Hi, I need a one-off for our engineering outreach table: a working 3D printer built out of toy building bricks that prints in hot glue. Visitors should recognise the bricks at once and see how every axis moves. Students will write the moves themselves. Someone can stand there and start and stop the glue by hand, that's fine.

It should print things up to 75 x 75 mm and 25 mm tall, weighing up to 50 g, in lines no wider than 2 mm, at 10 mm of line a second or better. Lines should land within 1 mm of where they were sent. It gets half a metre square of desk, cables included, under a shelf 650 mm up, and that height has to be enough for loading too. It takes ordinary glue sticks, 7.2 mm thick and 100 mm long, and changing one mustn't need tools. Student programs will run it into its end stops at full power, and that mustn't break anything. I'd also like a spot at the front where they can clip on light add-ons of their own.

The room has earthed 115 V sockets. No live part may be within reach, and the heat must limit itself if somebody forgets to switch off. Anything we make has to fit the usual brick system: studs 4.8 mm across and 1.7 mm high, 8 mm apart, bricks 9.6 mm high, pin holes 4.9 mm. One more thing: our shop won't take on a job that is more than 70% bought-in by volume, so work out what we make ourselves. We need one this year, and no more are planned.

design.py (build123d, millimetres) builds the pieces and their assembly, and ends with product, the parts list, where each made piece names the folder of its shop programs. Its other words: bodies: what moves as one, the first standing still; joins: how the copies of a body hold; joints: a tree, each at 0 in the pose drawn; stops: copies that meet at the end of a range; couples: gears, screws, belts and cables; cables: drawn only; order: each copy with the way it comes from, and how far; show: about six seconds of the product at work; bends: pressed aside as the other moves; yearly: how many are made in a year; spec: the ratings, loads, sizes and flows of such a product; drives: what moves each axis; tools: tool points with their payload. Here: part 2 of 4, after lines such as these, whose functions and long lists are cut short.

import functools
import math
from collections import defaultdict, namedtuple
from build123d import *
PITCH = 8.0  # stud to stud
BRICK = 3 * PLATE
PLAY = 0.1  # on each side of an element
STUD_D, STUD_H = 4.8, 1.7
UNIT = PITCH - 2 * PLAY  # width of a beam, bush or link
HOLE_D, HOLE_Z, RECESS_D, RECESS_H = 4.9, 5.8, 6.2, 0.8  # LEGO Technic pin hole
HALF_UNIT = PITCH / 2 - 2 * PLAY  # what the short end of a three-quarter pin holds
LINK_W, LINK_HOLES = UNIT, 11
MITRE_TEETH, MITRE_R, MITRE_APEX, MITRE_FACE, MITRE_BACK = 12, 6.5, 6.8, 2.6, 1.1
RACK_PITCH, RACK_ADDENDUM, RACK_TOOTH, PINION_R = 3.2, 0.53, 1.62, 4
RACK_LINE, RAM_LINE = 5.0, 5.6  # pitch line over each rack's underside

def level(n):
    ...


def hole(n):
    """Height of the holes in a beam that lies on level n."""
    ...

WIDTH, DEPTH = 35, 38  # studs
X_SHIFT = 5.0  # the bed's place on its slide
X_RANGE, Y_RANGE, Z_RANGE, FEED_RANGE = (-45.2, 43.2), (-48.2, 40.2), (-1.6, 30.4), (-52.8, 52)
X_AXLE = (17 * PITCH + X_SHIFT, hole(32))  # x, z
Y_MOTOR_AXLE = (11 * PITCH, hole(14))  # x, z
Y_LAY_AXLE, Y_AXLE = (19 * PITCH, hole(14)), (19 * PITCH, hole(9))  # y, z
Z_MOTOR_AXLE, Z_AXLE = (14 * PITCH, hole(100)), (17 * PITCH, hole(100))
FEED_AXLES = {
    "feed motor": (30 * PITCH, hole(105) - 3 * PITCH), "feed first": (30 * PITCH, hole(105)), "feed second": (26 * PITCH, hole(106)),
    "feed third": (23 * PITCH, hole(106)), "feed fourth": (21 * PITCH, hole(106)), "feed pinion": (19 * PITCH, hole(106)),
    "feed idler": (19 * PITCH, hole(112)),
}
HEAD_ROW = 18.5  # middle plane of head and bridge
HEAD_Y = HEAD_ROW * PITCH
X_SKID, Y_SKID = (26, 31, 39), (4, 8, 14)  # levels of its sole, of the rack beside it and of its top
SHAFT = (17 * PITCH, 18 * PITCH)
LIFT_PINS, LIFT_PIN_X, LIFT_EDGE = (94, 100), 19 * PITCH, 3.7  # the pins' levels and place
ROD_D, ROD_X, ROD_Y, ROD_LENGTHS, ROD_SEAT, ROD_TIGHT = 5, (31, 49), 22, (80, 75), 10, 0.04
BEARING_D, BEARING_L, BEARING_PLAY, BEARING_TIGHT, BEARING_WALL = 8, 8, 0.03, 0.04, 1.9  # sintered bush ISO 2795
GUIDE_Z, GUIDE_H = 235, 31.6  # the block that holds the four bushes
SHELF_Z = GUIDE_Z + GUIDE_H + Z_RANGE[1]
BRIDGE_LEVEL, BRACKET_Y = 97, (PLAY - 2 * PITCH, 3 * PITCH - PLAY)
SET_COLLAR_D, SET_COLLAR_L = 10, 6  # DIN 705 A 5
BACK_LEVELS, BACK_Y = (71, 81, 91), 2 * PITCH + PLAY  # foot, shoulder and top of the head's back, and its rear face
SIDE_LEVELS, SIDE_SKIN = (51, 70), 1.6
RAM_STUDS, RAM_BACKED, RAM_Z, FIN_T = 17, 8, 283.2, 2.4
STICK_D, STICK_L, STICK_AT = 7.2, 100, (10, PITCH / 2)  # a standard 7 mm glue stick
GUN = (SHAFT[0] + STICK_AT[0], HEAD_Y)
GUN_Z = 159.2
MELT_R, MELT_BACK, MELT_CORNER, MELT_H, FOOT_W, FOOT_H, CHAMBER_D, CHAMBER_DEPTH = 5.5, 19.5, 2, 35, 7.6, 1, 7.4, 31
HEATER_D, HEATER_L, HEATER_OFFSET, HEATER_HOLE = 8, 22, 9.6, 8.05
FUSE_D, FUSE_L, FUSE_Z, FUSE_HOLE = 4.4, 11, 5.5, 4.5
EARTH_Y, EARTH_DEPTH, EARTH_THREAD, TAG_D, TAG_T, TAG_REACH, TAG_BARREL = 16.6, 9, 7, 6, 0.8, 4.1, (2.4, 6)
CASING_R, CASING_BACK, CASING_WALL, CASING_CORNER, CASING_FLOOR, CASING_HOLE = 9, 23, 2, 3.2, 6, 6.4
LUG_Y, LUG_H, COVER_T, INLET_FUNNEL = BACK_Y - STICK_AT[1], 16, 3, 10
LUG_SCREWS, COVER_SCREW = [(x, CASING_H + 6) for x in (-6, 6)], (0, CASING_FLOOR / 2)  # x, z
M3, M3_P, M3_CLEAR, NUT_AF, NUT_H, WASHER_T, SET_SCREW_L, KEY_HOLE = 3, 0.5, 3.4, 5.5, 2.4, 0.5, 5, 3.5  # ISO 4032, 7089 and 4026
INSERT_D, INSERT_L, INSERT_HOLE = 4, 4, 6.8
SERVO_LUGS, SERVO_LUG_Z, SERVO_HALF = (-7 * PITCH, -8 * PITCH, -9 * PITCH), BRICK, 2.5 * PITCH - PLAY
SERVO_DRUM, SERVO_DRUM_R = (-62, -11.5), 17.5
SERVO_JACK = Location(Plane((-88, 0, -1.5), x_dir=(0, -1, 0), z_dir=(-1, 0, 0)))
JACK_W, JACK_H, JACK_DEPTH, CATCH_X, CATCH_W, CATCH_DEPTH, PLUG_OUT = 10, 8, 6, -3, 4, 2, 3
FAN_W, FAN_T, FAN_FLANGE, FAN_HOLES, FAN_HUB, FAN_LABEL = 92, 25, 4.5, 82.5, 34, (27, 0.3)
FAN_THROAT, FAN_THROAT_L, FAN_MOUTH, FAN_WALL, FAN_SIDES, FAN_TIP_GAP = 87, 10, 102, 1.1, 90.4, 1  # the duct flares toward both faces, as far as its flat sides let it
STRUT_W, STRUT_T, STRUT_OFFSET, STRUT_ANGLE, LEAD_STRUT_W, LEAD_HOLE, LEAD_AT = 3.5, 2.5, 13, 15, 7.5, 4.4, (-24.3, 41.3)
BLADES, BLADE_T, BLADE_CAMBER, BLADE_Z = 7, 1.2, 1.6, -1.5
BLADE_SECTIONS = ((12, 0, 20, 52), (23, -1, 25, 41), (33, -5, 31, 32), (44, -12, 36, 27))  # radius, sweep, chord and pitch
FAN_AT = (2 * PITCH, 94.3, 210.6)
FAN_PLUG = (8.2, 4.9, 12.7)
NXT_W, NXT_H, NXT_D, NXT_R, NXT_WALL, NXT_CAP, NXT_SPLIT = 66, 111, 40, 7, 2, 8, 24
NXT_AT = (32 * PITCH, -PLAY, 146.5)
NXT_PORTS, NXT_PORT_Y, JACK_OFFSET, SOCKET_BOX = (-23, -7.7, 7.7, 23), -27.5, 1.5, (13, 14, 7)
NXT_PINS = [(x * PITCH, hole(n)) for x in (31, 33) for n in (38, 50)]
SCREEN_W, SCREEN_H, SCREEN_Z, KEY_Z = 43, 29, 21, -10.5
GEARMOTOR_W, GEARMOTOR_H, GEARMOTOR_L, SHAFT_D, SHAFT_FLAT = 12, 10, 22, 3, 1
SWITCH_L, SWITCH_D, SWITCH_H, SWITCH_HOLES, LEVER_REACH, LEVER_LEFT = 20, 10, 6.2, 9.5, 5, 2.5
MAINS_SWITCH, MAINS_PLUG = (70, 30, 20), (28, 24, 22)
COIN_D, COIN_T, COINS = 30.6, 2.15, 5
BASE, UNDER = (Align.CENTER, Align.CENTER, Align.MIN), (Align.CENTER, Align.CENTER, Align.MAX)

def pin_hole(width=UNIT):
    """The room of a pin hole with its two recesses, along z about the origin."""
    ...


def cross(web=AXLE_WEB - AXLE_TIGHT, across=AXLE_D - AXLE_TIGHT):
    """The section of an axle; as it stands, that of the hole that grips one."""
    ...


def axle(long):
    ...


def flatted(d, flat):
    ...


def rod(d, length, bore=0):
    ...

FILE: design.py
def make_set_collar():
    with BuildPart() as collar:
        add(rod(SET_COLLAR_D, SET_COLLAR_L, ROD_D + BEARING_PLAY))
        with Locations(Plane((0, 0, SET_COLLAR_L / 2), z_dir=(0, 1, 0))):
            Cylinder(M3 / 2, SET_COLLAR_D, align=BASE, mode=Mode.SUBTRACT)
    return collar.part


def make_coins():
    with BuildPart() as stack:
        with Locations([(0, 0, k * COIN_T) for k in range(COINS)]):
            Cylinder(COIN_D / 2, COIN_T, align=BASE)
    return stack.part


def drum():
    with BuildPart(mode=Mode.PRIVATE) as housing:
        with Locations((SERVO_DRUM[0], 0, SERVO_DRUM[1])):
            Cylinder(SERVO_DRUM_R, 36, rotation=(90, 0, 0))
        fillet(housing.edges().filter_by(GeomType.CIRCLE), 2)
    return housing.part


def jack():
    """The room of an NXT socket, an RJ12 with its catch to one side; its mouth is at z = 0."""
    with BuildPart(mode=Mode.PRIVATE) as room:
        Box(JACK_W, JACK_H, JACK_DEPTH, align=UNDER)
        with Locations((CATCH_X, -JACK_H / 2, 0)):
            Box(CATCH_W, 4.8, JACK_DEPTH, align=UNDER)
            with Locations((0, 0, -CATCH_DEPTH)):
                Box(CATCH_W, 6, JACK_DEPTH - CATCH_DEPTH, align=UNDER)
    return room.part


def make_plug():
    """The end of an NXT cable, as it sits in its socket."""
    face, barb = 0.1 - JACK_H / 2, -CATCH_DEPTH - 0.05
    with BuildPart() as plug:
        with Locations((0, 0, PLUG_OUT)):
            Box(JACK_W - 0.2, JACK_H - 0.2, JACK_DEPTH + PLUG_OUT, align=UNDER)
        chamfer(plug.edges().group_by(Axis.Z)[-1], 0.8)
        with BuildSketch(Plane.YZ.offset(CATCH_X)):
            Polygon((face, -JACK_DEPTH), (face - 0.8, -JACK_DEPTH), (face - 2.85, barb), (face - 2.4, barb), (face - 2.4, PLUG_OUT), (face - 1.7, PLUG_OUT),
                    (face - 1.7, barb - 0.7), (face, 0.8 - JACK_DEPTH), align=None)
        extrude(amount=CATCH_W / 2 - 0.2, both=True)
    return plug.part


def make_servo_gearcase():
    """The output axis is y; the case runs toward -x, to its two lugs and the socket."""
    with BuildPart() as case:
        with BuildSketch(Plane.XZ) as side:
            Polygon((-12, -12), (-30, -14), (-50, -25), (-70, -25), (-76, -10), (-76, 6), (-50, 6), (-44, 14), (-20, 14), (-12, 11), align=None)
            fillet(side.vertices(), 4)
        extrude(amount=13, both=True)
        fillet(case.edges().filter_by(Axis.Y, reverse=True), 2.5)
        with BuildSketch(Plane.XZ):
            with Locations((-10, 0)):
                SlotCenterToCenter(20, 22)
        extrude(amount=7.8, both=True)
        with Locations(SERVO_JACK.position - (0, 0, 1.5)):
            Box(16, 17, 15, align=(Align.MIN, Align.CENTER, Align.CENTER))
        room = jack()
        with Locations(SERVO_JACK):
            add(room, mode=Mode.SUBTRACT)
        with Locations((SERVO_LUGS[1], 0, 3)):
            Box(2 * PITCH, 2 * SERVO_HALF - 2, 7)
        with BuildSketch(Plane.XZ.offset(SERVO_HALF - UNIT / 2), Plane.XZ.offset(UNIT / 2 - SERVO_HALF)):
            with Locations((SERVO_LUGS[1], SERVO_LUG_Z)):
                SlotCenterToCenter(2 * PITCH, LINK_W)
        extrude(amount=UNIT / 2, both=True)
        room = pin_hole()
        with Locations([Location((x, y, SERVO_LUG_Z), (90, 0, 0)) for x in SERVO_LUGS for y in (SERVO_HALF - UNIT / 2, UNIT / 2 - SERVO_HALF)]):
            add(room, mode=Mode.SUBTRACT)
        Cylinder(5.1, 30, rotation=(90, 0, 0), mode=Mode.SUBTRACT)
        add(drum(), mode=Mode.SUBTRACT)
    return case.part


def make_servo_drum():
    return drum()


def make_servo_hub():
    with BuildPart() as hub:
        with Locations((0, 0, 9.9), (0, 0, -9.9)):
            Cylinder(11.4, HALF_UNIT)
        room = pin_hole(HALF_UNIT)
        with Locations((0, 0, 9.9), (0, 0, -9.9)), PolarLocations(PITCH, 4):
            add(room, mode=Mode.SUBTRACT)
        Cylinder(5, 23.6)
        extrude(cross(), amount=12, both=True, mode=Mode.SUBTRACT)
    return hub.part


def make_gearmotor():
    with BuildPart() as motor:
        with BuildSketch():
            RectangleRounded(GEARMOTOR_W, GEARMOTOR_H, 2)
        extrude(amount=-GEARMOTOR_L)
        Cylinder(SHAFT_D / 2 + 0.04, 12, mode=Mode.SUBTRACT)
    return motor.part


def make_gearmotor_cap():
    """The brush holder, with two solder tags."""
    with BuildPart() as cap:
        with BuildSketch(Plane.XY.offset(-GEARMOTOR_L)):
            RectangleRounded(GEARMOTOR_W, GEARMOTOR_H, 2)
        extrude(amount=-1.6)
        with Locations((-2, 0, -GEARMOTOR_L), (2, 0, -GEARMOTOR_L)):
            Box(0.8, 1.6, 3.6, align=UNDER)
    return cap.part


def make_gearmotor_shaft():
    with BuildPart() as shaft:
        with Locations((0, 0, -5.9)):
            Cylinder(SHAFT_D / 2, 6.2, align=BASE)
        extrude(flatted(SHAFT_D, SHAFT_FLAT), amount=7.6)
    return shaft.part


def fan_duct(grow, sides):
    """The air's way through the frame, or the skin round it: a throat between two bell mouths, cut off by four flat sides."""
    throat, mouth = FAN_THROAT / 2 + grow, FAN_MOUTH / 2 + grow
    with BuildPart(mode=Mode.PRIVATE) as duct:
        with BuildSketch(Plane.XZ):
            Polygon((0, -FAN_T / 2), (mouth, -FAN_T / 2), (throat, -FAN_THROAT_L / 2), (throat, FAN_THROAT_L / 2), (mouth, FAN_T / 2), (0, FAN_T / 2), align=None)
        revolve(axis=Axis.Z)
        Box(sides, sides, FAN_T, mode=Mode.INTERSECT)
    return duct.part


def make_fan_frame():
    """About z; the struts and the motor's seat are on the +z side, toward which it blows. The widest strut carries the lead."""
    skin, way = fan_duct(2 * FAN_WALL, FAN_SIDES), fan_duct(0, FAN_SIDES - 2 * FAN_WALL)
    with BuildPart() as frame:
        with BuildSketch(Plane.XY.offset(FAN_T / 2 - FAN_FLANGE), Plane.XY.offset(-FAN_T / 2)):
            RectangleRounded(FAN_W, FAN_W, 4)
            with GridLocations(FAN_HOLES, FAN_HOLES, 2, 2):
                Circle(2.2, mode=Mode.SUBTRACT)
        extrude(amount=FAN_FLANGE)
        add(skin)
        add(way, mode=Mode.SUBTRACT)
        with BuildSketch(Plane.XY.offset(FAN_T / 2)):
            Circle(FAN_HUB / 2)
            for k, wide in enumerate((STRUT_W, LEAD_STRUT_W, STRUT_W, STRUT_W)):
                with Locations(Rot(0, 0, STRUT_ANGLE + 90 * k) * Pos(0, STRUT_OFFSET)):
                    Rectangle(FAN_MOUTH / 2, wide, align=(Align.MIN, Align.CENTER))
            Rectangle(FAN_SIDES, FAN_SIDES, mode=Mode.INTERSECT)
        extrude(amount=-STRUT_T)
        with Locations((0, 0, -4)):
            Cylinder(4, FAN_T / 2 + 3, align=BASE)
        with Locations((0, 0, FAN_T / 2)):
            Cylinder(FAN_LABEL[0] / 2, FAN_LABEL[1], align=UNDER, mode=Mode.SUBTRACT)
            Cylinder(2.5, STRUT_T, align=UNDER, mode=Mode.SUBTRACT)
        with Locations(LEAD_AT):
            Cylinder(LEAD_HOLE / 2, FAN_T, mode=Mode.SUBTRACT)
    return frame.part


def make_fan_label():
    """The foil disc that seals the bearing's well."""
    return rod(*FAN_LABEL)


def make_fan_rotor():
    """Cambered blades, steep at the hub and swept forward toward their tips."""
    with BuildPart(mode=Mode.PRIVATE) as blade:
        for r, sweep, chord, pitch in BLADE_SECTIONS:
            with BuildSketch(Plane.YZ.offset(r) * Pos(sweep, BLADE_Z) * Rot(0, 0, pitch)):
                with BuildLine():
                    front = ThreePointArc((-chord / 2, BLADE_CAMBER), (0, 0), (chord / 2, BLADE_CAMBER))
                    back = ThreePointArc((-chord / 2, BLADE_CAMBER - BLADE_T / 2), (0, -BLADE_T), (chord / 2, BLADE_CAMBER - BLADE_T / 2))
                    for end in (0, 1):
                        Line(front @ end, back @ end)
                make_face()
        loft()
        Cylinder(FAN_THROAT / 2 - FAN_TIP_GAP, FAN_T, mode=Mode.INTERSECT)
    with BuildPart() as rotor:
        with Locations((0, 0, -11.5)):
            Cylinder(FAN_HUB / 2, 21, align=BASE)
        fillet(rotor.edges().sort_by(Axis.Z)[0], 1.5)
        with PolarLocations(0, BLADES):
            add(blade.part)
        with Locations((0, 0, -4.1)):
            Cylinder(4.05, FAN_T, align=BASE, mode=Mode.SUBTRACT)
    return rotor.part


def controller_plan(front, back, inset=0):
    """The controller's section across its height, between two depths; its back is at y = 0."""
    with BuildSketch(mode=Mode.PRIVATE) as plan:
        with Locations((0, -(NXT_D + 4) / 2)):
            RectangleRounded(NXT_W - 2 * inset, NXT_D - 4 - 2 * inset, NXT_R - inset)
        with Locations((0, -(front + back) / 2)):
            Rectangle(2 * NXT_W, front - back, mode=Mode.INTERSECT)
    return plan.sketch


def key_outlines(grow=0.0):
    """The enter, back, left and right keys, as seen from the front."""
    with BuildSketch(mode=Mode.PRIVATE) as enter:
        with Locations((0, KEY_Z)):
            RectangleRounded(11 + 2 * grow, 12 + 2 * grow, 1.5)
    with BuildSketch(mode=Mode.PRIVATE) as back:
        with Locations((0, KEY_Z - 11)):
            RectangleRounded(11 + 2 * grow, 7 + 2 * grow, 1.5)
    with BuildSketch(mode=Mode.PRIVATE) as right:
        with Locations((12.5, KEY_Z)):
            RegularPolygon(7.8 + 2 * grow, 3)
        fillet(right.vertices(), 1.5)
    return enter.sketch, back.sketch, right.sketch.mirror(Plane.YZ), right.sketch


def make_controller_front():
    half, face = NXT_H / 2 - NXT_CAP, Plane.XZ.offset(NXT_D)
    lugs = [(-35, 32), (-35, 24), (-35, 16), (-27, 16), (-19, 16)]
    with BuildPart() as shell:
        extrude(controller_plan(NXT_D, NXT_SPLIT), amount=half, both=True)
        with BuildSketch(Plane.YZ):
            with Locations((-35, 24), (-35, -24)):
                SlotCenterToCenter(2 * PITCH, 8.4, rotation=90)
            with Locations((-26.5, 0)):
                RectangleRounded(23, 40, 4)
        extrude(amount=NXT_W / 2 + 3, both=True)
        extrude(controller_plan(NXT_SPLIT, 0), amount=half, both=True, mode=Mode.SUBTRACT)
        extrude(controller_plan(NXT_D, 0, NXT_WALL), amount=half, both=True, mode=Mode.SUBTRACT)
        with BuildSketch(Plane.YZ.offset(NXT_W / 2 + 3), Plane.YZ.offset(-NXT_W / 2 - 3)):
            with Locations([(y, side * z) for y, z in lugs for side in (1, -1)]):
                Circle(HOLE_D / 2)
        extrude(amount=3, both=True, mode=Mode.SUBTRACT)
        with BuildSketch(face):
            with Locations((0, SCREEN_Z)):
                RectangleRounded(SCREEN_W, SCREEN_H, 1.5)
            add(list(key_outlines(0.3)))
        extrude(amount=-NXT_WALL, mode=Mode.SUBTRACT)
        with BuildSketch(face):  # the screen's bevelled frame
            with Locations((0, SCREEN_Z)):
                RectangleRounded(SCREEN_W + 3, SCREEN_H + 3, 3)
        extrude(amount=-1.4, taper=45, mode=Mode.SUBTRACT)
        with BuildSketch(face):
            with Locations((0, 1)):
                Rectangle(0.8, 11)
            with Locations((0, -32)):
                Rectangle(9, 8)
        extrude(amount=-0.4, mode=Mode.SUBTRACT)
        with Locations([(side * (NXT_W / 2 + 1), -NXT_D, z) for side in (1, -1) for z in (-8, -4, 0, 4, 8)]):  # speaker and grip ribs
            Box(10, 5, 1.2, mode=Mode.SUBTRACT)
    return shell.part


def make_controller_back():
    half = NXT_H / 2 - NXT_CAP
    with BuildPart() as shell:
        extrude(controller_plan(NXT_SPLIT, 0), amount=half, both=True)
        with BuildSketch(Plane.XZ):
            RectangleRounded(NXT_W + 4, 48, 3)
        extrude(amount=14.5)
        extrude(controller_plan(NXT_D, 9, NXT_WALL), amount=half, both=True, mode=Mode.SUBTRACT)
        room = pin_hole()
        with Locations([Location((x - NXT_AT[0], -UNIT / 2, z - NXT_AT[2]), (90, 0, 0)) for x, z in NXT_PINS]):
            add(room, mode=Mode.SUBTRACT)
    return shell.part


def make_controller_cap():
    """The top or the bottom, each with four sockets."""
    with BuildPart() as cap:
        extrude(controller_plan(NXT_D, 0), amount=NXT_CAP)
        fillet(cap.edges().group_by(Axis.Z)[-1], 2)
        with Locations((0, 0, NXT_CAP)):
            Box(NXT_W, 38, 8, mode=Mode.SUBTRACT)
        with Locations([(x, NXT_PORT_Y - JACK_OFFSET, NXT_CAP) for x in NXT_PORTS]):
            Box(*SOCKET_BOX, align=UNDER, mode=Mode.SUBTRACT)
        with Locations((sum(NXT_PORTS[2:]) / 2, -NXT_D, NXT_CAP)):  # a groove parts the last socket from the rest
            Box(0.8, 1, 2 * NXT_CAP, mode=Mode.SUBTRACT)
            Box(0.8, NXT_D, 1, mode=Mode.SUBTRACT)
    return cap.part


def make_controller_socket():
    with BuildPart() as socket:
        room = jack()
        with Locations((0, -JACK_OFFSET, 0)):
            Box(*SOCKET_BOX, align=UNDER)
        add(room, mode=Mode.SUBTRACT)
    return socket.part


def make_controller_usb():
    """A USB type B socket."""
    with BuildPart() as socket:
        with Locations((0, -JACK_OFFSET, 0)):
            Box(*SOCKET_BOX, align=UNDER)
            Box(8.45, 7.8, JACK_DEPTH, align=UNDER, mode=Mode.SUBTRACT)
            Box(5.6, 3.2, JACK_DEPTH, align=UNDER)
    return socket.part


def make_controller_display():
    with BuildPart() as display:
        with Locations((0, NXT_WALL - NXT_D + 1.5, SCREEN_Z)):
            Box(SCREEN_W + 5, 3, SCREEN_H + 5)
    return display.part


def key(outline):
    with BuildPart() as button:
        extrude(Plane.XZ.offset(NXT_D + 1) * outline, amount=6, dir=(0, 1, 0))
        chamfer(button.edges().group_by(Axis.Y)[0], 0.5)
    return button.part


def make_enter_key():
    return key(key_outlines()[0])


def make_back_key():
    return key(key_outlines()[1])


def make_arrow_key():
    return key(key_outlines()[3])


def make_controller_board():
    """The main board, with its processor, co-processor, radio and the three motor drivers."""
    with BuildPart() as board:
        with Locations((0, 5.8 - NXT_D, 0)):
            Box(NXT_W - 2 * NXT_R, 1.6, NXT_H - 2 * NXT_CAP)
        for x, z, w, h in ((0, 0, 12, 12), (-16, -20, 9, 9), (14, -26, 14, 20), (-18, 34, 7, 10), (-4, 34, 7, 10), (10, 34, 7, 10)):
            with Locations((x, 7.3 - NXT_D, z)):
                Box(w, 1.4, h)
    return board.part


def make_controller_battery():
    with BuildPart() as pack:
        with Locations((0, -16, 0)):
            Box(50, 14, 80)
        fillet(pack.edges().filter_by(Axis.X), 4)
    return pack.part


def make_limit_switch():
    with BuildPart() as switch:
        Box(SWITCH_L, SWITCH_D, SWITCH_H, align=BASE)
        with Locations([(x, -SWITCH_D / 2, SWITCH_H / 2) for x in (-8, 0, 8)]):  # solder lugs
            Box(0.5, 6, 3)
        with Locations((0, -2.2)), GridLocations(SWITCH_HOLES, 1, 2, 1):
            Cylinder(1.2, SWITCH_H, align=BASE, mode=Mode.SUBTRACT)
    return switch.part


def make_switch_lever():
    near, far = SWITCH_D / 2, SWITCH_D / 2 + LEVER_REACH
    with BuildPart() as lever:
        with BuildSketch(Plane.XY.offset(1.1)):
            Polygon((-9, near), (-7, near), (9, far - 0.3), (9, far), (-7, near + 0.3), (-9, near + 0.3), align=None)
        extrude(amount=4)
    return lever.part


def make_feed_switch():
    with BuildPart() as switch:
        Box(15, 12, 6, align=BASE)
        with Locations([(x, 0, 6) for x in (-4, 0, 4)]):
            Cylinder(2.4, 3, align=BASE)
    return switch.part


def make_cell_holder():
    with BuildPart() as holder:
        Box(52, 24, 6, align=BASE)
        with Locations((0, -5.6, 6.5), (0, 5.6, 6.5)):
            Cylinder(5.2, 44.5, rotation=(0, 90, 0))
        with Locations((-24.1, 0, 0), (24.1, 0, 0)):
            Box(3.8, 24, 12, align=BASE)
    return holder.part


def make_mains_switch():
    with BuildPart() as switch:
        Box(*MAINS_SWITCH, align=BASE)
        fillet(switch.edges().filter_by(Axis.Z), 8)
        with Locations(Location((-12, 0, MAINS_SWITCH[2] - 0.5), (0, 10, 0))):
            Box(19, 13, 4)
        with Locations((16, 0, MAINS_SWITCH[2])):  # the cap of the 5 x 20 fuse
            Cylinder(5.5, 2, align=BASE)
    return switch.part


def make_mains_plug():
    """NEMA 5-15P: blades 6.35 x 1.5 x 16, 12.7 apart, and an earth pin 4.75 x 19, 11.9 from them."""
    with BuildPart() as plug:
        Box(*MAINS_PLUG, align=BASE)
        fillet(plug.edges().filter_by(Axis.X), 3)
        with Locations((-MAINS_PLUG[0] / 2, 0, 16.5)):
            with GridLocations(1, 12.7, 1, 2):
                Box(16, 1.5, 6.35, align=(Align.MAX, Align.CENTER, Align.CENTER))
            with Locations(Location((0, 0, -11.9), (0, -90, 0))):
                Cylinder(4.75 / 2, 19, align=BASE)
    return plug.part


def make_metal_axle():
    return axle(4)


def make_fan_plug():
    """Three ways at 2.54, with two keying ribs; along z, open at z = 0."""
    wide, thick, long = FAN_PLUG
    with BuildPart() as plug:
        Box(*FAN_PLUG, align=BASE)
        with Locations((0, thick / 2 + 0.4)), GridLocations(wide - 1, 1, 2, 1):
            Box(1, 0.8, long / 2, align=BASE)
        with GridLocations(2.54, 1, 3, 1):
            Box(1.2, 1.2, long / 2, align=BASE, mode=Mode.SUBTRACT)
    return plug.part


def cap_screw(length):
    with BuildPart() as screw:
        Cylinder(NUT_AF / 2, M3, align=BASE)
        Cylinder(M3 / 2, length, align=UNDER)
        with BuildSketch(Plane.XY.offset(M3)):
            RegularPolygon(1.25, 6, major_radius=False)
        extrude(amount=-1.6, mode=Mode.SUBTRACT)
    return screw.part


def make_fan_screw():
    return cap_screw(20)


def make_casing_screw():
    return cap_screw(20)


def make_cover_screw():
    return cap_screw(8)


def make_earth_screw():
    return cap_screw(6)


def make_clamp_screw():
    return cap_screw(30)


def grub_screw(length):
    with BuildPart() as screw:
        Cylinder(M3 / 2, length, align=UNDER)
        chamfer(screw.edges().sort_by(Axis.Z)[0], 0.35)
        with BuildSketch():
            RegularPolygon(0.75, 6, major_radius=False)
        extrude(amount=-0.4 * length, mode=Mode.SUBTRACT)
    return screw.part


def make_set_screw():
    return grub_screw(SET_SCREW_L)


def make_collar_screw():
    return grub_screw(M3)


def make_insert():
    with BuildPart() as insert:
        Cylinder(INSERT_D / 2, INSERT_L, align=UNDER)
        Cylinder(M3 / 2, INSERT_L, align=UNDER, mode=Mode.SUBTRACT)
    return insert.part


def make_washer():
    return rod(7, WASHER_T, 3.2)


def make_nut():
    with BuildPart() as nut:
        with BuildSketch():
            RegularPolygon(NUT_AF / 2, 6, major_radius=False)
            Circle(M3 / 2, mode=Mode.SUBTRACT)
        extrude(amount=NUT_H)
    return nut.part


def make_lock_nut():
    with BuildPart() as nut:
        add(make_nut())
        add(rod(5.2, 4, M3))
    return nut.part


# ---------------------------------------------------------------- laying bricks
STOCK = {  # the lengths that each kind and width comes in
    ("brick", 1): (8, 6, 4, 3, 2, 1), ("brick", 2): (10, 8, 6, 4, 3, 2), ("beam", 1): (16, 10, 8, 6, 4, 2, 1), ("tile", 1): (8, 6, 4, 2, 1), ("tile", 2): (2,),
    ("plate", 1): (8, 6, 4, 3, 2), ("plate", 2): (10, 8, 6, 4, 3, 2), ("plate", 4): (8, 4), ("plate", 6): (12, 6), ("plate", 8): (16,),
}
COLOURS = {
    "tan": "#d9bd84", "red": "#c4281c", "yellow": "#f0cb28", "black": "#1d1d1b", "blue": "#23399a", "white": "#f0ede2",
    "grey": "#8f918b", "slate": "#494a41", "green": "#1c7040", "sky": "#6f8fc8", "aqua": "#62c8d2",
}
UP, DOWN, FRONT, BACK, LEFT, RIGHT = (0, 0, 1), (0, 0, -1), (0, -1, 0), (0, 1, 0), (-1, 0, 0), (1, 0, 0)

Laid = namedtuple("Laid", "name cells low high studded printed")
places = defaultdict(list)  # piece: where its copies are
bodies = defaultdict(list, frame=[])
elements = {}  # piece: its entry in the product
laid = defaultdict(list)  # body: the elements laid in it, studded or not
joins = []


def copy(piece, place, body):
    places[piece].append(place)
    name = f"{piece}-{len(places[piece])}"
    bodies[body].append(name)
    return name


def join(how, name, *others):
    joins.extend([name, other, how] for other in others)


def press(name, *others):
    """Studs and cross axles hold by their squeeze; a pin's barbs snap in as well."""
    for other in others:
        join("press", name, other)
        if "pin-" in (name + other).lower():
            join("snap", name, other)


def found(body, x, y, n):
    """The element that fills level n over the point x, y, in studs."""
    return next(e.name for e in laid[body] if (math.floor(x), math.floor(y)) in e.cells and e.low <= n < e.high)


def lego(what, colour, material="ABS"):
    return {"bought": f"LEGO {what}, {colour}", "material": material, "finish": COLOURS[colour] + " plastic"}


def catalogue(colour, kind, wide, long):
    piece = f"{colour.capitalize()} {kind} {wide}x{long}"
    moulded = {"folder": "brick_2x4", "material": "ABS", "finish": COLOURS[colour] + " plastic"}
    elements[piece] = moulded if (kind, wide, long) == ("brick", 2, 4) else lego(f"{kind} {wide}x{long}", colour)
    return piece


def sits_on(upper, lower):
    return lower.studded and lower.high == upper.low and not lower.cells.isdisjoint(upper.cells)


def lengths(stock, kind, run, n):
    """A run that is longer than any element: bricks of four in a running bond, or the longest plates that fit."""
    if run in stock:
        return [run]
    first = 2 if kind == "brick" and n % 2 and run > 8 else next(k for k in stock if k <= (4 if kind == "brick" else run) and run - k >= stock[-1])
    return [first, *lengths(stock, kind, run - first, 0)]


class Build:
    """A model that is built aside: it lays elements, and keeps the steps in which they go on."""

    def __init__(self, name, body):
        self.name, self.body, self.steps, self.done, self.waiting = name, body, [], [], []

    def set(self, piece, x, y, n, height, studded=True, place=None, turned=False):
        """One element over the stud ranges x and y, on level n. A print is too coarse to grip a stud, and is glued; its own studs are cut to size, and gripped as well."""
        shift = X_SHIFT if self.body == "x carriage" else 0
        place = place or Location((sum(x) * PITCH / 2 + shift, sum(y) * PITCH / 2, level(n)), (0, 0, 90 * (y[1] - y[0] > x[1] - x[0]) + 180 * turned))
        new = Laid(copy(piece, place, self.body), {(i, j) for i in range(*x) for j in range(*y)}, n, n + height, studded, piece not in elements)
        for e in laid[self.body]:
            for upper, lower in ((new, e), (e, new)):
                if sits_on(upper, lower):
                    if not upper.printed:
                        join("press", new.name, e.name)
                    if upper.printed or lower.printed:
                        join("glue", new.name, e.name)
        laid[self.body].append(new)
        self.waiting.append(new)
        return new.name

    def step_up(self, name, x, y, n):
        """More studs of a tall print, for level n to sit on."""
        top = Laid(name, {(i, j) for i in range(*x) for j in range(*y)}, n - 1, n, True, True)
        laid[self.body].append(top)
        self.done.append(top)

    def lay(self, kind, levels, text, longest=16):
        """text: "colour x0:x1 y0:y1, ..." in studs; the same on each of the levels. longest: of the elements that are wider than one stud."""
        for n in [levels] if isinstance(levels, int) else levels:
            for item in text.split(","):
                colour, *spans = item.split()
                x, y = ([int(v) for v in span.split(":")] for span in spans)
                along = y if y[1] - y[0] > x[1] - x[0] else x
                wide, start = min(x[1] - x[0], y[1] - y[0]), along[0]
                stock = [k for k in STOCK[kind, wide] if k <= longest or wide == 1]
                for long in lengths(stock, kind, along[1] - along[0], n):
                    along[:] = start, start + long
                    self.set(catalogue(colour, kind, wide, long), x, y, n, 3 if kind in ("brick", "beam") else 1, kind != "tile")
                    start += long

    bricks = functools.partialmethod(lay, "brick")
    wall = functools.partialmethod(lay, "brick", longest=4)  # what is borne all along needs no long bricks
    plates = functools.partialmethod(lay, "plate")
    tiles = functools.partialmethod(lay, "tile")
    beams = functools.partialmethod(lay, "beam")

    def settle(self):
        """Presses on what has been laid, lowest first; what only hangs goes on from below."""
        if self.waiting and not self.done:
            ground = min(e.low for e in self.waiting)
            self.press_on([e for e in self.waiting if e.low == ground], UP)
        while self.waiting:
            ready = {e.name: UP for e in self.waiting if any(sits_on(e, d) for d in self.done)}
            ready |= {e.name: DOWN for e in self.waiting if any(sits_on(d, e) for d in self.done)}
            lowest = min((e.low, ready[e.name]) for e in self.waiting if e.name in ready)
            self.press_on([e for e in self.waiting if (e.low, ready.get(e.name)) == lowest], lowest[1])

    def press_on(self, batch, way):
        """In as few steps as keep neighbours apart; from below, one at a time."""
        steps = []
        for e in batch:
            near = {(i + a, j + b) for i, j in e.cells for a in (-1, 0, 1) for b in (-1, 0, 1)}
            free = [step for step in steps if way != DOWN and all(near.isdisjoint(other.cells) for other in step)]
            free[0].append(e) if free else steps.append([e])
            self.waiting.remove(e)
        self.done += batch
        self.steps += [{"put": [e.name for e in step], "from": way, "travel": BRICK + 2 * STUD_H} for step in steps]

    def pin_on(self, pins, way, travel=BRICK + 2 * STUD_H):
        """The beam last laid goes sideways onto pins."""
        press(self.waiting[0].name, *pins)
        self.press_on(self.waiting[:], way)
        self.steps[-1]["travel"] = travel

    def put(self, names, way, travel):
        self.settle()
        self.steps.append({"put": [names] if isinstance(names, str) else list(names), "from": way, "travel": travel})
        return names

    def add(self, piece, place, way, travel, into=(), body=None):
        """A piece that isn't studded, pressed into the copies named."""
        name = self.put(copy(piece, place, body or self.body), way, travel)
        press(name, *into)
        return name

    def take(self, other, way, travel):
        other.settle()
        self.settle()
        self.steps.append({"group": other.name, "steps": other.steps})
        self.put("@" + other.name, way, travel)
        self.done += other.done if other.body == self.body else []


# ---------------------------------------------------------------- placing gears
def about_y(x, z, row, angle=0, flip=False):
    """On an axis along y, with its middle at that stud row; angles count anticlockwise as seen from the front."""
    return Pos(x, row * PITCH, z) * Rot(90, 0, 0) * Rot(0, 0, angle) * Rot(180 * flip, 0, 0)


def about_x(y, z, column, angle=0, flip=False):
    return Location(Plane((column * PITCH, y, z), x_dir=BACK, z_dir=RIGHT)) * Rot(0, 0, angle) * Rot(180 * flip, 0, 0)


def on_rack(teeth, toward, gap):
    """The angle of a pinion whose rack lies toward that angle, with a gap so far along it, anticlockwise."""
    return toward + gap % RACK_PITCH / RACK_PITCH * 360 / teeth


def in_mesh(at, teeth, angle, other, other_teeth):
    """The angle of a gear at other, in mesh with the one given."""
    line = math.degrees(math.atan2(other[1] - at[1], other[0] - at[0]))
    return line + 180 - (0.5 - (line - angle) * teeth / 360 % 1) * 360 / other_teeth


def plug(build, mouth, socket):
    """Clicks a plug into a socket, and gives the first two points of its cable."""
    join("snap", build.add("Plug", mouth, tuple(round(v) for v in Plane(mouth).z_dir), 12), socket)
    return [tuple((mouth * Pos(0, 0, PLUG_OUT + out)).position) for out in (0, 7)]


def servo(build, at, row, angle, body, way, travel, turned=False):
    """A servo, with its hub on the axis at; turned, its case runs toward +x."""
    place = Pos(at[0], row * PITCH, at[1]) * Rot(0, 0, 180 * turned)
    case, hub = copy("Servo gearcase", place, build.body), copy("Servo hub", about_y(*at, row, angle), body)
    build.put([case, copy("Servo drum", place, build.body), hub], way, travel)
    return case, hub, plug(build, place * SERVO_JACK, case)


def limit_switch(build, place, tile, way):
    """It is glued where it clicks 0.7 mm before its axis's stop; at the stop its lever has half of its travel left."""
    switch, lever = copy("Limit switch", place, "frame"), copy("Switch lever", place, "frame")
    build.put([switch, lever], way, 20)
    join("glue", switch, tile)
    return lever


def hook_skid(carriage, piece, x, y, levels, way, turned):
    """A skid goes sideways under its rack's flange, before its carriage is pressed down on it."""
    name = carriage.set(piece, x, y, levels[0], levels[2] - levels[0], turned=turned)
    carriage.waiting.pop()
    return printer.put(name, way, PITCH)


def screw_through(build, piece, seat, grip, nut_way, length):
    """A screw down through seat, and a washer and lock nut so far behind it."""
    behind = seat * Pos(0, 0, -grip - WASHER_T)
    build.add("Washer", behind, nut_way, 12)
    build.add("Lock nut", behind * Rot(180, 0, 0), nut_way, 12)
    build.add(piece, seat, tuple(round(v) for v in Plane(seat).z_dir), length + 5)


def ballast(name, body, x, y, n):
    """A box of coins, six studs square, that hangs by its rim."""
    box = Build(name, body)
    box.plates(n, f"slate {x}:{x + 6} {y}:{y + 6}")
    box.bricks(n + 1, f"black {x}:{x + 6} {y}:{y + 1}, black {x}:{x + 6} {y + 5}:{y + 6}, black {x}:{x + 1} {y + 1}:{y + 5}, black {x + 5}:{x + 6} {y + 1}:{y + 5}")
    box.plates(n + 4, f"red {x}:{x + 1} {y}:{y + 6}, red {x + 5}:{x + 6} {y}:{y + 6}, red {x + 1}:{x + 5} {y}:{y + 1}, red {x + 1}:{x + 5} {y + 5}:{y + 6}")
    box.add("Coins", Pos((x + 3) * PITCH + X_SHIFT * (body == "x carriage"), (y + 3) * PITCH, level(n + 1) + STUD_H), UP, 25)
    return box


# ---------------------------------------------------------------- base and Y rails
printer = Build("printer", "frame")
printer.plates(0, "tan 0:1 0:2, yellow 1:5 0:1, red 5:7 0:1, tan 7:9 0:1, red 9:17 0:1, grey 17:33 0:1, red 33:35 0:38, tan 0:2 2:38, tan 2:33 36:38")
printer.plates(0, "tan 7:9 1:36, tan 15:17 1:36, tan 23:25 1:36, tan 29:31 1:36")  # ties under the floor's seams
printer.plates(1, "slate 0:8 0:2, grey 8:24 0:2, black 24:28 0:2, grey 28:32 0:2, red 32:35 0:2, slate 0:8 2:34")
printer.plates(1, "slate 0:8 34:38, tan 8:16 2:34, tan 8:16 34:38, tan 16:24 2:34, tan 16:24 34:38")
printer.plates(1, "tan 24:30 2:8, tan 24:30 8:20, blue 24:30 20:32, tan 24:30 32:38, tan 30:34 2:18")
printer.plates(1, "tan 30:34 18:20, slate 30:34 20:36, slate 30:34 36:38, red 34:35 2:38")
printer.wall(2, "red 0:2 0:4, yellow 2:10 0:2, red 10:14 0:2, black 14:18 0:2, white 18:21 0:2")
printer.wall(2, "black 21:25 0:2, white 25:29 0:2, yellow 29:33 0:2, blue 33:35 0:3")
printer.wall(2, "white 0:2 4:8, black 0:2 8:12, tan 0:2 12:20, grey 0:2 20:22, blue 0:2 22:26, grey 0:2 26:28")
printer.wall(2, "tan 0:2 28:36, black 0:8 36:38, tan 8:27 36:38, black 27:31 36:38, tan 31:33 36:38")
printer.wall(2, "tan 33:35 3:7, yellow 33:35 7:11, tan 33:35 11:19, red 33:35 19:23, tan 33:35 23:27, grey 33:35 27:31, tan 33:35 31:38")
printer.wall(5, "black 0:8 0:2, tan 8:16 0:2, tan 16:24 0:2, white 24:27 0:2, tan 27:35 0:2, tan 0:2 2:6, tan 0:1 6:14")
printer.wall(5, "black 1:2 6:14, tan 0:2 14:38, tan 2:35 36:38, tan 33:35 2:15, yellow 33:35 15:17, tan 33:35 17:36")
printer.wall(8, "tan 0:2 0:4, white 2:5 0:2, tan 5:9 0:2, tan 0:2 4:10, tan 25:33 0:2, tan 33:35 0:13")
printer.wall(8, "tan 33:35 23:38, tan 0:2 28:36, tan 0:23 36:38, black 23:29 36:38, tan 29:33 36:38")
printer.wall(11, "black 0:8 0:1, tan 0:2 1:8, tan 2:6 1:2, blue 6:8 1:2, tan 26:35 0:2, red 33:35 2:10")
printer.wall(11, "tan 33:35 26:28, red 33:35 28:36, red 0:2 30:34, tan 0:2 34:36, tan 0:35 36:38")
printer.wall(14, "tan 0:2 0:7, blue 2:5 0:2, red 5:7 0:2, tan 28:35 0:1, red 24:30 1:2, tan 30:35 1:2")
printer.wall(14, "tan 33:35 2:8, white 33:35 28:32, tan 33:35 32:38, tan 28:33 36:38, tan 0:2 32:38, tan 2:7 36:38")

printer.bricks(2, "blue 10:12 9:19, blue 10:12 19:29, tan 23:25 9:19, tan 23:25 19:29")
printer.bricks(5, "yellow 10:12 9:15, black 10:12 15:23, yellow 10:12 23:29, tan 23:25 9:15, tan 23:25 15:23, tan 23:25 23:29")
printer.plates(2, "red 9:10 9:29, red 12:13 9:29, black 22:23 9:29, red 25:26 9:29")
printer.tiles(3, "red 9:10 9:29, red 12:13 9:29, yellow 22:23 9:11, black 22:23 11:29, black 25:26 9:29")
y_racks = {}
for x, colour in ((10, "Red"), (11, "Red"), (23, "Grey"), (24, "Grey")):  # the outer rows end in the stops
    stops = x in (10, 24)
    rows = (9, *range(11, 28, 4), 29) if stops else range(9, 30, 4)
    for y in zip(rows, rows[1:]):
        y_racks[x, y[0]] = printer.set(f"{colour} rack" if y[1] - y[0] == 4 else f"{colour} stop rack", (x, x + 1), y, Y_SKID[1], 2, False, turned=x in (11, 24))

# ---------------------------------------------------------------- Y carriage
deck = Build("Y carriage", "y carriage")

# The skids are hooked on the rails, and the pinions laid in the racks, which sets their teeth alike; then one axle goes through all
y_skids = {x: hook_skid(deck, "Y skid", (x, x + 1), (17, 22), Y_SKID, way, way == RIGHT) for x, way in ((9, LEFT), (12, RIGHT), (22, LEFT), (25, RIGHT))}
y_pinions = [printer.add("Gear 8", about_x(*Y_AXLE, column), UP, 25, body="y pinions") for column in (11.5, 23.5)]
y_shaft = printer.add("Axle 16", about_x(*Y_AXLE, 19), RIGHT, 135, y_pinions, "y pinions")
y_gear = printer.add("Gear 24", about_x(*Y_AXLE, 26.5), RIGHT, 12, [y_shaft], "y pinions")

deck.plates(22, "red 6:12 9:11, tan 12:20 9:11, tan 20:28 9:11, tan 6:8 11:27, tan 26:28 11:27")
deck.plates(22, "tan 8:14 16:22, tan 14:26 16:22, tan 14:20 22:24, tan 14:20 25:27")
deck.plates(23, "tan 6:8 9:17, tan 6:8 17:25, tan 8:12 9:25, tan 12:20 9:25, tan 20:28 9:25, tan 6:28 25:27")
deck.plates(24, "grey 6:24 9:11, yellow 24:28 9:11, tan 6:28 11:12, tan 6:28 24:26, tan 6:28 26:27")
deck.tiles(25, "grey 6:14 9:10, yellow 14:28 9:10, slate 6:8 11:12, grey 8:28 11:12, grey 6:28 24:25, grey 6:28 26:27")
deck.bricks(25, "red 8:20 10:11, black 20:26 10:11, red 8:26 25:26")
deck.bricks(28, "white 8:16 10:11, yellow 16:18 10:11, yellow 18:26 10:11, white 8:16 25:26, yellow 16:20 25:26, yellow 20:26 25:26")
X_RAIL = (("Red stop rack", (8, 10)), ("Red rack", (10, 14)), ("Red rack", (14, 18)), ("Red rack", (18, 22)), ("Short rack", (22, 24)), ("Red stop rack", (24, 26)))
x_racks = {(x[0], y): deck.set(piece, x, (y, y + 1), X_SKID[1], 2, False, turned=y == 25) for y in (10, 25) for piece, x in X_RAIL}
deck.settle()
BEARERS = "black 9:13 10:11, black 9:13 17:18, black 12:13 18:20, black 9:13 20:21, red 22:23 17:21, red 25:26 17:21"  # all under the deck but servo and wheel
deck.plates((21, 20), BEARERS + ", black 13:21 10:11, black 17:21 16:17, red 22:26 21:22")
deck.bricks(17, BEARERS + ", red 22:26 21:22")
deck.beams(14, BEARERS)
deck.bricks(14, "red 22:26 21:22")

# The servo's axis lies along the rails. Two mitre gears turn the corner to a lay axle, whose 8 drives the pinions' 24: 3 : 1 in all
lay_angle = 180 / 8
y_motor_angle = 180 / MITRE_TEETH - lay_angle
lay = Build("lay axle", "y lay")
lay_shaft = lay.add("Axle 16", about_x(*Y_LAY_AXLE, 19.5, lay_angle), UP, 10)
lay_mitre = lay.add("Mitre gear", about_x(*Y_LAY_AXLE, (Y_MOTOR_AXLE[0] + MITRE_APEX) / PITCH, lay_angle, flip=True), LEFT, 10, [lay_shaft])
deck.take(lay, LEFT, 150)
lay_gear = deck.add("Gear 8", about_x(*Y_LAY_AXLE, 26.5, lay_angle), RIGHT, 15, [lay_shaft], "y lay")
y_drive = Build("Y servo", "y carriage")
y_case, y_hub, y_plug = servo(y_drive, Y_MOTOR_AXLE, 13.5, y_motor_angle, "y motor", UP, 40, turned=True)
for row, way, columns in ((11, FRONT, "grey 13:21 10:11"), (16, BACK, "grey 17:21 16:17")):
    pins = [y_drive.add("Pin", about_y(Y_MOTOR_AXLE[0] - x, Y_MOTOR_AXLE[1] + SERVO_LUG_Z, row), way, 12, [y_case]) for x in SERVO_LUGS[::2]]
    y_drive.beams(17, columns)
    y_drive.pin_on(pins, way)
deck.take(y_drive, DOWN, 70)
on_motor = functools.partial(about_y, *Y_MOTOR_AXLE, angle=y_motor_angle)
motor_mitre = deck.add("Mitre gear", on_motor((Y_LAY_AXLE[0] - MITRE_APEX) / PITCH, flip=True), LEFT, 25, body="y motor")
deck.add("Axle 7", on_motor(17.5), BACK, 60, [y_hub, motor_mitre], "y motor")
knob_axle = deck.add("Axle 7", on_motor(10.5), FRONT, 60, [y_hub], "y motor")
wheel = deck.add("Wheel", on_motor(7.3), FRONT, 10, [knob_axle], "y motor")
deck.add("Tyre", on_motor(7.3), FRONT, 10, [wheel], "y motor")
deck.take(ballast("Y ballast", "y carriage", 14, 21, 17), DOWN, 65)
printer.take(deck, UP, 60)

# ---------------------------------------------------------------- X carriage and bed
bed = Build("X carriage", "x carriage")
x_skids = [hook_skid(bed, "X skid", (14, 19), (y, y + 1), X_SKID, way, way == FRONT) for y, way in ((11, BACK), (24, FRONT))]
x_angle = on_rack(8, 270, 8 * PITCH - X_AXLE[0])
x_pinions = [printer.add("Gear 8", about_y(*X_AXLE, row, x_angle), UP, 25, body="x pinions") for row in (10.5, 25.5)]
bed.bricks((26, 29, 36), "red 14:20 9:10, red 14:20 26:27")
bed.bricks(32, "red 14:15 9:10, yellow 19:20 9:10")
bed.beams(32, "red 15:19 9:10, red 14:20 26:27")
bed.plates(35, "tan 14:16 9:10, red 16:20 9:10, red 14:20 26:27")
bed.plates(39, "grey 14:16 9:12, grey 16:18 9:12, yellow 18:20 9:12, grey 14:16 24:27, grey 16:18 24:27, grey 18:20 24:27")
bed.plates(40, "slate 14:16 9:10, yellow 16:18 9:10, slate 18:20 9:10, yellow 14:20 10:12, tan 14:20 24:26")
bed.plates(41, "tan 14:20 10:12, tan 14:20 24:26")
bed.plates(42, "tan 9:11 10:26, tan 11:23 10:12, tan 11:23 24:26, tan 23:25 10:26, tan 11:23 17:23, tan 11:13 23:24")
bed.plates(43, "tan 9:17 10:26, tan 17:25 10:26")
bed.plates(44, "tan 9:14 10:11, red 14:18 10:11, tan 18:24 10:11, slate 24:25 10:12, tan 24:25 12:26, tan 9:10 11:26, tan 10:24 25:26")
bed.plates(44, "tan 11:13 12:24, tan 16:18 12:24, tan 21:23 12:24")  # bearers of the sheet
bed.tiles(45, "slate 9:15 10:11, yellow 15:17 10:11, grey 17:25 10:11, tan 9:10 11:17, white 9:10 17:25")
bed.tiles(45, "grey 24:25 11:13, white 24:25 13:17, slate 24:25 17:19, grey 24:25 19:25, grey 9:25 25:26")
sheet = bed.add("Bed sheet", Pos(X_AXLE[0], 18 * PITCH, level(45) + STUD_H), UP, 10)
join("rests", sheet, *(found("x carriage", x, 13, 44) for x in (11, 16, 21)))
bed.set("Cable clip", (13, 14), (10, 12), 39, 3)
bed.plates(41, "black 9:13 17:18, black 9:13 23:24")  # all under the bed but the front skid
bed.bricks(38, "black 9:13 17:18, black 9:13 23:24")

# The servo rides under the bed and turns both pinions directly
x_drive = Build("X servo", "x carriage")
x_case, x_hub, x_plug = servo(x_drive, X_AXLE, 20.5, x_angle, "x pinions", UP, 40)
for row, way, columns in ((18, FRONT, "grey 8:14 17:18"), (23, BACK, "grey 8:14 23:24")):
    pins = [x_drive.add("Pin", about_y(X_AXLE[0] + x, X_AXLE[1] + SERVO_LUG_Z, row), way, 12, [x_case]) for x in SERVO_LUGS[:2]]
    x_drive.beams(35, columns)
    x_drive.pin_on(pins, way)
bed.take(x_drive, DOWN, 55)
bed.take(ballast("X ballast", "x carriage", 19, 17, 37), DOWN, 60)
printer.take(bed, UP, 50)
printer.add("Axle 12", about_y(*X_AXLE, 14.25, x_angle), FRONT, 100, [x_hub, x_pinions[0]], "x pinions")
printer.add("Axle 7", about_y(*X_AXLE, 23.75, x_angle), BACK, 60, [x_hub, x_pinions[1]], "x pinions")

# ---------------------------------------------------------------- posts, limit switches and fan
INITIAL = dict(T="tan", R="red", Y="yellow", K="black", B="blue", W="white", G="grey", S="slate", N="green")


def post(right, rear, courses, first=0):
    """An L of six studs each way, from level 17 up. A course names the colours of its corner, its end along x and its end along y; - is laid apart."""
    for k, course in enumerate(courses.split()):
        bond = (((0, 4), (0, 2)), ((4, 6), (0, 2)), ((0, 2), (2, 6))) if (k + first) % 2 == 0 else (((0, 2), (0, 4)), ((2, 6), (0, 2)), ((0, 2), (4, 6)))
        for letter, (x, y) in zip(course, bond):
            x, y = (WIDTH - x[1], WIDTH - x[0]) if right else x, (DEPTH - y[1], DEPTH - y[0]) if rear else y
            if letter != "-":
                printer.bricks(17 + 3 * k, f"{INITIAL[letter]} {x[0]}:{x[1]} {y[0]}:{y[1]}")


post(False, False, "TYT TTT TYT TTT TKT TTG TB- TTT TWT TTT TRT TT- TYT TTT WBT TTB TYT TTT WBR TKN TGT KTT")
post(True, False, "TWT TWR TWT T-R TTT TTR TTT --Y TTT TTR TTT --R TTT TNS TYW WRW BTB KRW RRW BWT TWT KRT")
post(False, True, "TTK GGW TYW TWY TYW TRS RKR RKR BYB YRY TRT TTT TTT TRB BBB SYW WWW WWR KTY TYR TTR TTB")
post(True, True, "TTR TBT TTS TTT TTT TTT TTN TTT TTT TTT TTT TTT TYT TTK TRT TTR TTY --T TTT TTT TTB RTR", first=1)
printer.beams(68, "tan 29:35 36:37, tan 29:35 37:38")  # for the cord clamp's screws
printer.beams((38, 50), "tan 29:35 0:1")  # for the controller's pins
printer.bricks((38, 50), "tan 29:33 1:2, tan 33:35 1:4")
printer.bricks(17, "white 20:26 1:2")
printer.bricks(20, "white 20:21 1:2, white 24:26 1:2")
printer.tiles(20, "white 21:23 1:2, white 23:24 1:2")
printer.bricks(23, "black 20:26 1:2")
printer.bricks(26, "red 23:31 1:2, white 29:33 0:1, tan 31:33 1:2")
printer.bricks(35, "tan 0:2 2:4, tan 0:1 4:6, red 1:2 4:12")
printer.bricks(38, "red 1:2 9:16")
printer.bricks(41, "green 1:2 9:12, yellow 1:2 15:16")
printer.tiles(41, "black 1:3 12:14")
printer.bricks(44, "black 1:2 9:15, black 1:2 15:16")
printer.plates(50, "tan 0:1 4:6, black 1:2 4:7")
printer.plates((51, 52), "tan 0:2 4:6")
y_lever = limit_switch(printer, Pos(22.5 * PITCH, 16.4, level(21)), found("frame", 21, 1, 20), BACK)
# The bed meets the X switch only while Y is under +15, so Y is homed first.
x_lever = limit_switch(printer, Pos(24.4, 13.5 * PITCH, level(42)) * Rot(0, 0, -90), found("frame", 1, 12, 41), RIGHT)

fan = Build("fan", "frame")
fan_place = Location(Plane(FAN_AT, x_dir=BACK, z_dir=RIGHT))
fan.put([copy("Fan frame", fan_place, "frame"), copy("Fan label", fan_place * Pos(0, 0, FAN_T / 2 - FAN_LABEL[1]), "frame"), copy("Fan rotor", fan_place, "fan")], UP, 30)
for column, n, side in ((1, 51, -1), (2, 77, 1)):  # each flange is screwed to a one-hole beam
    fan.beams(n, f"black {column}:{column + 1} 6:7")
    places["Black beam 1x1"][-1] *= Rot(0, 0, 90)
    fan.press_on(fan.waiting[:], FRONT)
    seat = Location(Plane((FAN_AT[0] + side * FAN_T / 2, 52.5, hole(n) - side * 0.15), x_dir=BACK, z_dir=(side, 0, 0)))
    fan.add("Washer", seat, (side, 0, 0), 12)
    screw_through(fan, "Fan screw", seat * Pos(0, 0, WASHER_T), WASHER_T + FAN_FLANGE + UNIT + PLAY, FRONT, 20)
printer.take(fan, UP, 110)

# ---------------------------------------------------------------- top rails and tower legs
printer.beams(80, "red 2:3 5:13")
printer.bricks(83, "black 0:8 0:2, yellow 8:16 0:2, yellow 16:24 0:2, red 24:32 0:2, red 32:35 0:2, black 0:2 2:4, black 33:35 2:4, white 0:2 34:36, red 33:35 34:36")
printer.bricks(83, "slate 0:8 36:38, tan 8:16 36:38, yellow 16:24 36:38, red 24:32 36:38, slate 32:35 36:38")
printer.plates(82, "tan 6:12 0:2, tan 12:18 0:2, white 18:21 0:2, slate 21:29 0:2, tan 6:12 36:38, tan 12:20 36:38, tan 20:26 36:38, tan 26:29 36:38")
printer.plates((81, 80), "black 15:18 1:2")
# Each side rail begins and ends with a brick of ten that lies on a post and reaches under a tower leg; the plates below and above bridge its two seams.
for name, x, colour in (("left", 0, "white"), ("right", 33, "tan")):
    rail = Build(f"{name} rail", "frame")
    rail.plates(82, f"{colour} {x}:{x + 2} 6:9, {colour} {x}:{x + 2} 9:19, tan {x}:{x + 2} 19:29, tan {x}:{x + 2} 29:32")
    rail.bricks(83, f"black {x}:{x + 2} 4:14, red {x}:{x + 2} 24:34")
    rail.beams(83, f"black {x}:{x + 1} 14:24, black {x + 1}:{x + 2} 14:24")
    for inner, outer, way in ((x, x - 1, LEFT), (x + 1, x + 2, RIGHT)):  # a grey sill is pinned to each side
        pins = [rail.add("Pin", about_x(row * PITCH, hole(83), max(inner, outer)), way, 12, [found("frame", inner, row, 83)]) for row in (15, 21)]
        rail.beams(83, f"grey {outer}:{outer + 1} 11:27")
        rail.pin_on(pins, way)
    printer.take(rail, UP, 20)
printer.plates(86, "white 6:9 0:2, red 9:13 0:2, slate 13:17 0:2, tan 17:25 0:2, yellow 25:29 0:2, white 29:33 0:2")
printer.plates(86, "yellow 0:2 4:10, red -1:3 11:13, black -1:3 13:15, tan -1:3 15:23, tan -1:3 23:27, tan 0:2 27:37")
printer.plates(86, "black 33:35 2:10, tan 32:36 11:27, white 33:35 30:36, black 34:35 36:38, tan 6:10 36:38, red 22:26 36:38")
printer.set("Short rack", (32, 34), (37, 38), 86, 2, False)  # a spare
for k, colour in enumerate("black black yellow tan tan tan".split()):  # the stepped buttress
    printer.bricks(87 + 3 * k, f"{colour} 33:35 {4 + k}:{8 + k}")


def stack(build, n, x, y, colours):
    for k, letter in enumerate(colours):
        build.bricks(n + 3 * k, f"{INITIAL[letter]} {x} {y}")


stack(printer, 87, "-1:3", "13:15", "TTTTTTTKK")
stack(printer, 87, "-1:3", "23:25", "TTTTTTTTT")
stack(printer, 87, "32:36", "13:15", "TNKKKYTKTTT")
stack(printer, 87, "32:36", "23:25", "KKWWRTTW")
stack(printer, 87, "34:36", "18:20", "TTTKKKKK")
printer.bricks((87, 90, 93), "aqua 0:1 18:22, grey 0:2 15:16, tan 33:35 15:16, tan 33:35 21:22")  # seats of the bridge
printer.plates(96, "aqua 0:1 18:22, grey 0:2 15:16, tan 33:35 15:16, tan 33:35 21:22")

# ---------------------------------------------------------------- head
def on_gun(x, y, z, way=UP):
    return Location(Plane((GUN[0] + x, GUN[1] + y, GUN_Z + z), x_dir=RIGHT, z_dir=way))


# Heater and fuse lie in thermal paste; the ferrule overlaps the heater's end, and the cover shuts in the fuse
MELT_TOP = CASING_FLOOR + MELT_H
core = Build("melt body", "head")
melt = core.add("Melt body", on_gun(0, 0, CASING_FLOOR), UP, 10)
heater = core.add("Heater", on_gun(0, HEATER_OFFSET, MELT_TOP - HEATER_L), UP, 30)
core.add("Thermal fuse", on_gun(0, MELT_BACK - FUSE_L, CASING_FLOOR + FUSE_Z, BACK), BACK, 15)
core.add("Earth tag", on_gun(0, EARTH_Y, MELT_TOP), UP, 10)
core.add("Earth screw", on_gun(0, EARTH_Y, MELT_TOP + TAG_T), UP, 12)
sleeve = core.add("Inlet sleeve", on_gun(0, 0, MELT_TOP), UP, 12, [melt])
join("crimp", core.add("Ferrule", on_gun(0, 0, MELT_TOP), UP, 25), sleeve)
gun = Build("hot end", "head")
gun.add("Gun casing", on_gun(0, 0, 0), UP, 10)
gun.take(core, BACK, 35)
nozzle = gun.add("Nozzle", on_gun(0, 0, 0), DOWN, 18)  # on PTFE tape, which seals and locks its thread
gun.add("Gun cover", on_gun(0, CASING_BACK + COVER_T, 0, FRONT), BACK, 10)
gun.add("Cover screw", on_gun(COVER_SCREW[0], CASING_BACK + COVER_T, COVER_SCREW[1], BACK), BACK, 12)

head = Build("head", "head")
head.set("Head wall", (16, 17), (17, 20), SIDE_LEVELS[0], SIDE_LEVELS[1] - SIDE_LEVELS[0])
head.plates(SIDE_LEVELS[1], "red 16:17 17:20")
head.plates(SIDE_LEVELS, "red 20:21 17:20")
stack(head, 52, "20:21", "17:20", "KTB")
head.bricks(61, "red 20:21 17:19, blue 20:21 19:20")
stack(head, 64, "20:21", "17:20", "RS")
head.plates(71, "red 16:18 17:18, red 18:21 17:18")
head_back = head.set("Head back", (16, 21), (18, 20), BACK_LEVELS[0], 1, place=Pos(*SHAFT, level(BACK_LEVELS[0])))
head.settle()
head.step_up(head_back, (19, 20), (18, 20), BACK_LEVELS[1])
head.step_up(head_back, (17, 19), (19, 20), BACK_LEVELS[2])
head.bricks(48, "yellow 16:17 18:20")
head.beams(72, "green 17:21 17:18")
head.bricks(72, "blue 16:17 17:20, red 20:21 18:20")
head.plates(75, "yellow 16:17 17:20, yellow 17:19 17:18, yellow 20:24 19:20")
for x in ROD_X:
    for z, way in ((GUIDE_Z, DOWN), (GUIDE_Z + GUIDE_H - BEARING_L, UP)):
        head.add("Guide bush", Pos(SHAFT[0] + x, SHAFT[1] + ROD_Y, z), way, 12, [head_back])
for x, z in LUG_SCREWS:
    head.add("Insert", on_gun(x, LUG_Y, z, BACK), BACK, 8, [head_back])

brace = Build("brace", "head")
brace_foot, brace_top = (23 * PITCH, hole(76)), (31 * PITCH, hole(91))
brace_angle = math.degrees(math.atan2(brace_top[1] - brace_foot[1], brace_top[0] - brace_foot[0]))
link = brace.add("Link", about_y(*brace_foot, HEAD_ROW, brace_angle) * Pos(LINK_HOLES // 2 * PITCH, 0, 0), UP, 10)
for at, n, columns in ((brace_foot, 76, "slate 22:24 19:20"), (brace_top, 91, "yellow 30:32 19:20")):
    pinned = brace.add("Pin", about_y(*at, 19), BACK, 12, [link])
    brace.beams(n, columns)
    brace.pin_on([pinned], BACK)
head.take(brace, UP, 15)

head.bricks((75, 78), "tan 19:23 17:18")
head.plates(76, "red 16:17 17:20, white 17:19 17:18")
head.plates(77, "red 16:17 17:20, red 17:19 17:18")
head.bricks(76, "tan 20:22 19:20")
head.bricks(78, "red 16:17 17:20, red 17:19 17:18")
head.plates((79, 80), "black 20:24 19:20")
head.bricks(81, "white 16:19 17:18, blue 19:23 17:18, red 14:17 18:19, tan 16:17 19:20, tan 19:20 18:19, black 19:23 19:20, black 23:24 19:20")
head.bricks(84, "black 15:16 18:19, black 16:17 17:20, black 17:18 17:18, red 18:19 17:18, red 19:20 17:20")
head.plates(84, "black 22:24 17:18, yellow 22:24 19:20")
head.bricks(range(85, 106, 3), "black 22:24 17:18, yellow 22:24 19:20")
head.plates(87, "slate 16:17 17:20, yellow 17:19 17:18, slate 19:20 17:20")
head.bricks(88, "yellow 16:20 17:18, slate 16:17 18:20, slate 19:20 18:20")
head.bricks(91, "red 16:20 17:18, red 16:20 19:20, red 16:17 18:19, red 19:20 18:19")
head.beams(LIFT_PINS, "tan 16:20 17:18, tan 16:20 19:20")
head.bricks(LIFT_PINS, "tan 16:17 18:19, tan 19:20 18:19")
head.bricks(97, "red 16:17 17:20, red 17:19 17:18, red 19:20 17:20, red 17:19 19:20")
head.bricks(103, "black 16:20 17:18, black 16:20 19:20")
head.bricks((103, 106), "yellow 16:17 18:19")

# Two screws hold the hot end, which comes out backward to be cleaned
head.take(gun, BACK, 40)
for x, z in LUG_SCREWS:
    head.add("Casing screw", on_gun(x, CASING_BACK + COVER_T, z, BACK), BACK, 25)

# The racks are pinned on before the guide, whose ears stand before their upper pins.
lift_racks = []
for face, row, way in ((17, 17, FRONT), (20, 19, BACK)):
    pins = [head.add("Short pin", about_y(LIFT_PIN_X, hole(n), face, flip=way == BACK), way, 12, [found("head", 19, row, n)]) for n in LIFT_PINS]
    lift_racks.append(head.add("Lift rack", about_y(*Z_AXLE, face + way[1] / 4) * Pos(0, 0, -HALF_UNIT / 2), way, 12, pins))

# The head slides on two ground rods, 100 mm over the nozzle: 0.03 of play in bushes 32 apart is 0.1 each way at the tip
guide = Build("guide", "frame")
bracket = guide.add("Guide bracket", Pos(*SHAFT, level(BRIDGE_LEVEL)), UP, 10)
rod_tops = [Pos(SHAFT[0] + x, SHAFT[1] + ROD_Y, SHELF_Z + ROD_SEAT) for x in ROD_X]
for piece, top in zip(("Long rod", "Short rod"), rod_tops):
    guide.add(piece, top, DOWN, 15, [bracket])
head.take(guide, UP, 125)
# The collar is the lift's lower stop: it is set with a feeler under the nozzle, so the tip can't be driven into the bed.
collar_place = Pos(SHAFT[0] + ROD_X[0], SHAFT[1] + ROD_Y, GUIDE_Z + Z_RANGE[0] - SET_COLLAR_L)
collar = head.add("Set collar", collar_place, DOWN, 10, body="frame")
head.add("Collar screw", collar_place * Plane((0, ROD_D / 2 + M3, SET_COLLAR_L / 2), z_dir=BACK).location, BACK, 8, body="frame")

# The ram runs right out at the top. A stick is dropped down the shaft on to what is left of the last one, and the ram is put back on it.
stick = head.add("Glue stick", Pos(*GUN, RAM_Z - STICK_L), UP, 170, body="ram")
plunger = Build("ram", "ram")
RAM_MIDDLE = RAM_Z + RAM_STUDS * PITCH / 2 - PLAY
ram_place = Location(Plane((FEED_AXLES["feed pinion"][0] - PINION_R - RAM_LINE, HEAD_Y, RAM_MIDDLE), x_dir=UP, z_dir=RIGHT))
ram = plunger.add("Ram", ram_place, RIGHT, 10)
backing = [plunger.add(catalogue(colour, "plate", 1, RAM_BACKED), ram_place * Pos((RAM_STUDS - RAM_BACKED) * PITCH / 2, 0, -level(k)), LEFT, 10) for k, colour in ((1, "blue"), (2, "grey"))]
join("glue", ram, backing[0])
press(*backing)
join("rests", ram, stick)
head.take(plunger, UP, 80)

head.plates((94, 95), "yellow 30:32 19:20")
case = head.set("Motor case", (28, 32), (17, 20), 96, 6, place=Pos(30 * PITCH, HEAD_Y, level(96)))
head.bricks(102, "black 28:32 17:18, black 28:32 19:20")
head.beams(105, "black 28:32 17:18, black 28:32 19:20")
head.beams(106, "grey 18:28 17:18, grey 18:28 19:20")
head.bricks(106, "white 16:18 17:18, white 16:18 19:20")
head.plates(108, "grey 28:32 17:18, red 28:32 19:20")
head.bricks(109, "blue 16:17 17:20, sky 17:18 17:18, red 18:20 17:18, grey 17:20 19:20")
head.plates(109, "grey 26:32 17:18, red 26:32 19:20")
head.beams(112, "red 16:20 17:18, green 16:20 19:20")
# The feed pulls the column's courses apart, and four studs hold only 10 N: its seams are cemented, and those that tie the motor's block to the gear beams
CEMENTED = {n: {(x, y) for x in range(16, 20) for y in range(17, 20)} for n in range(72, 107)} | {109: {(x, y) for x in range(26, 32) for y in (17, 19)}}
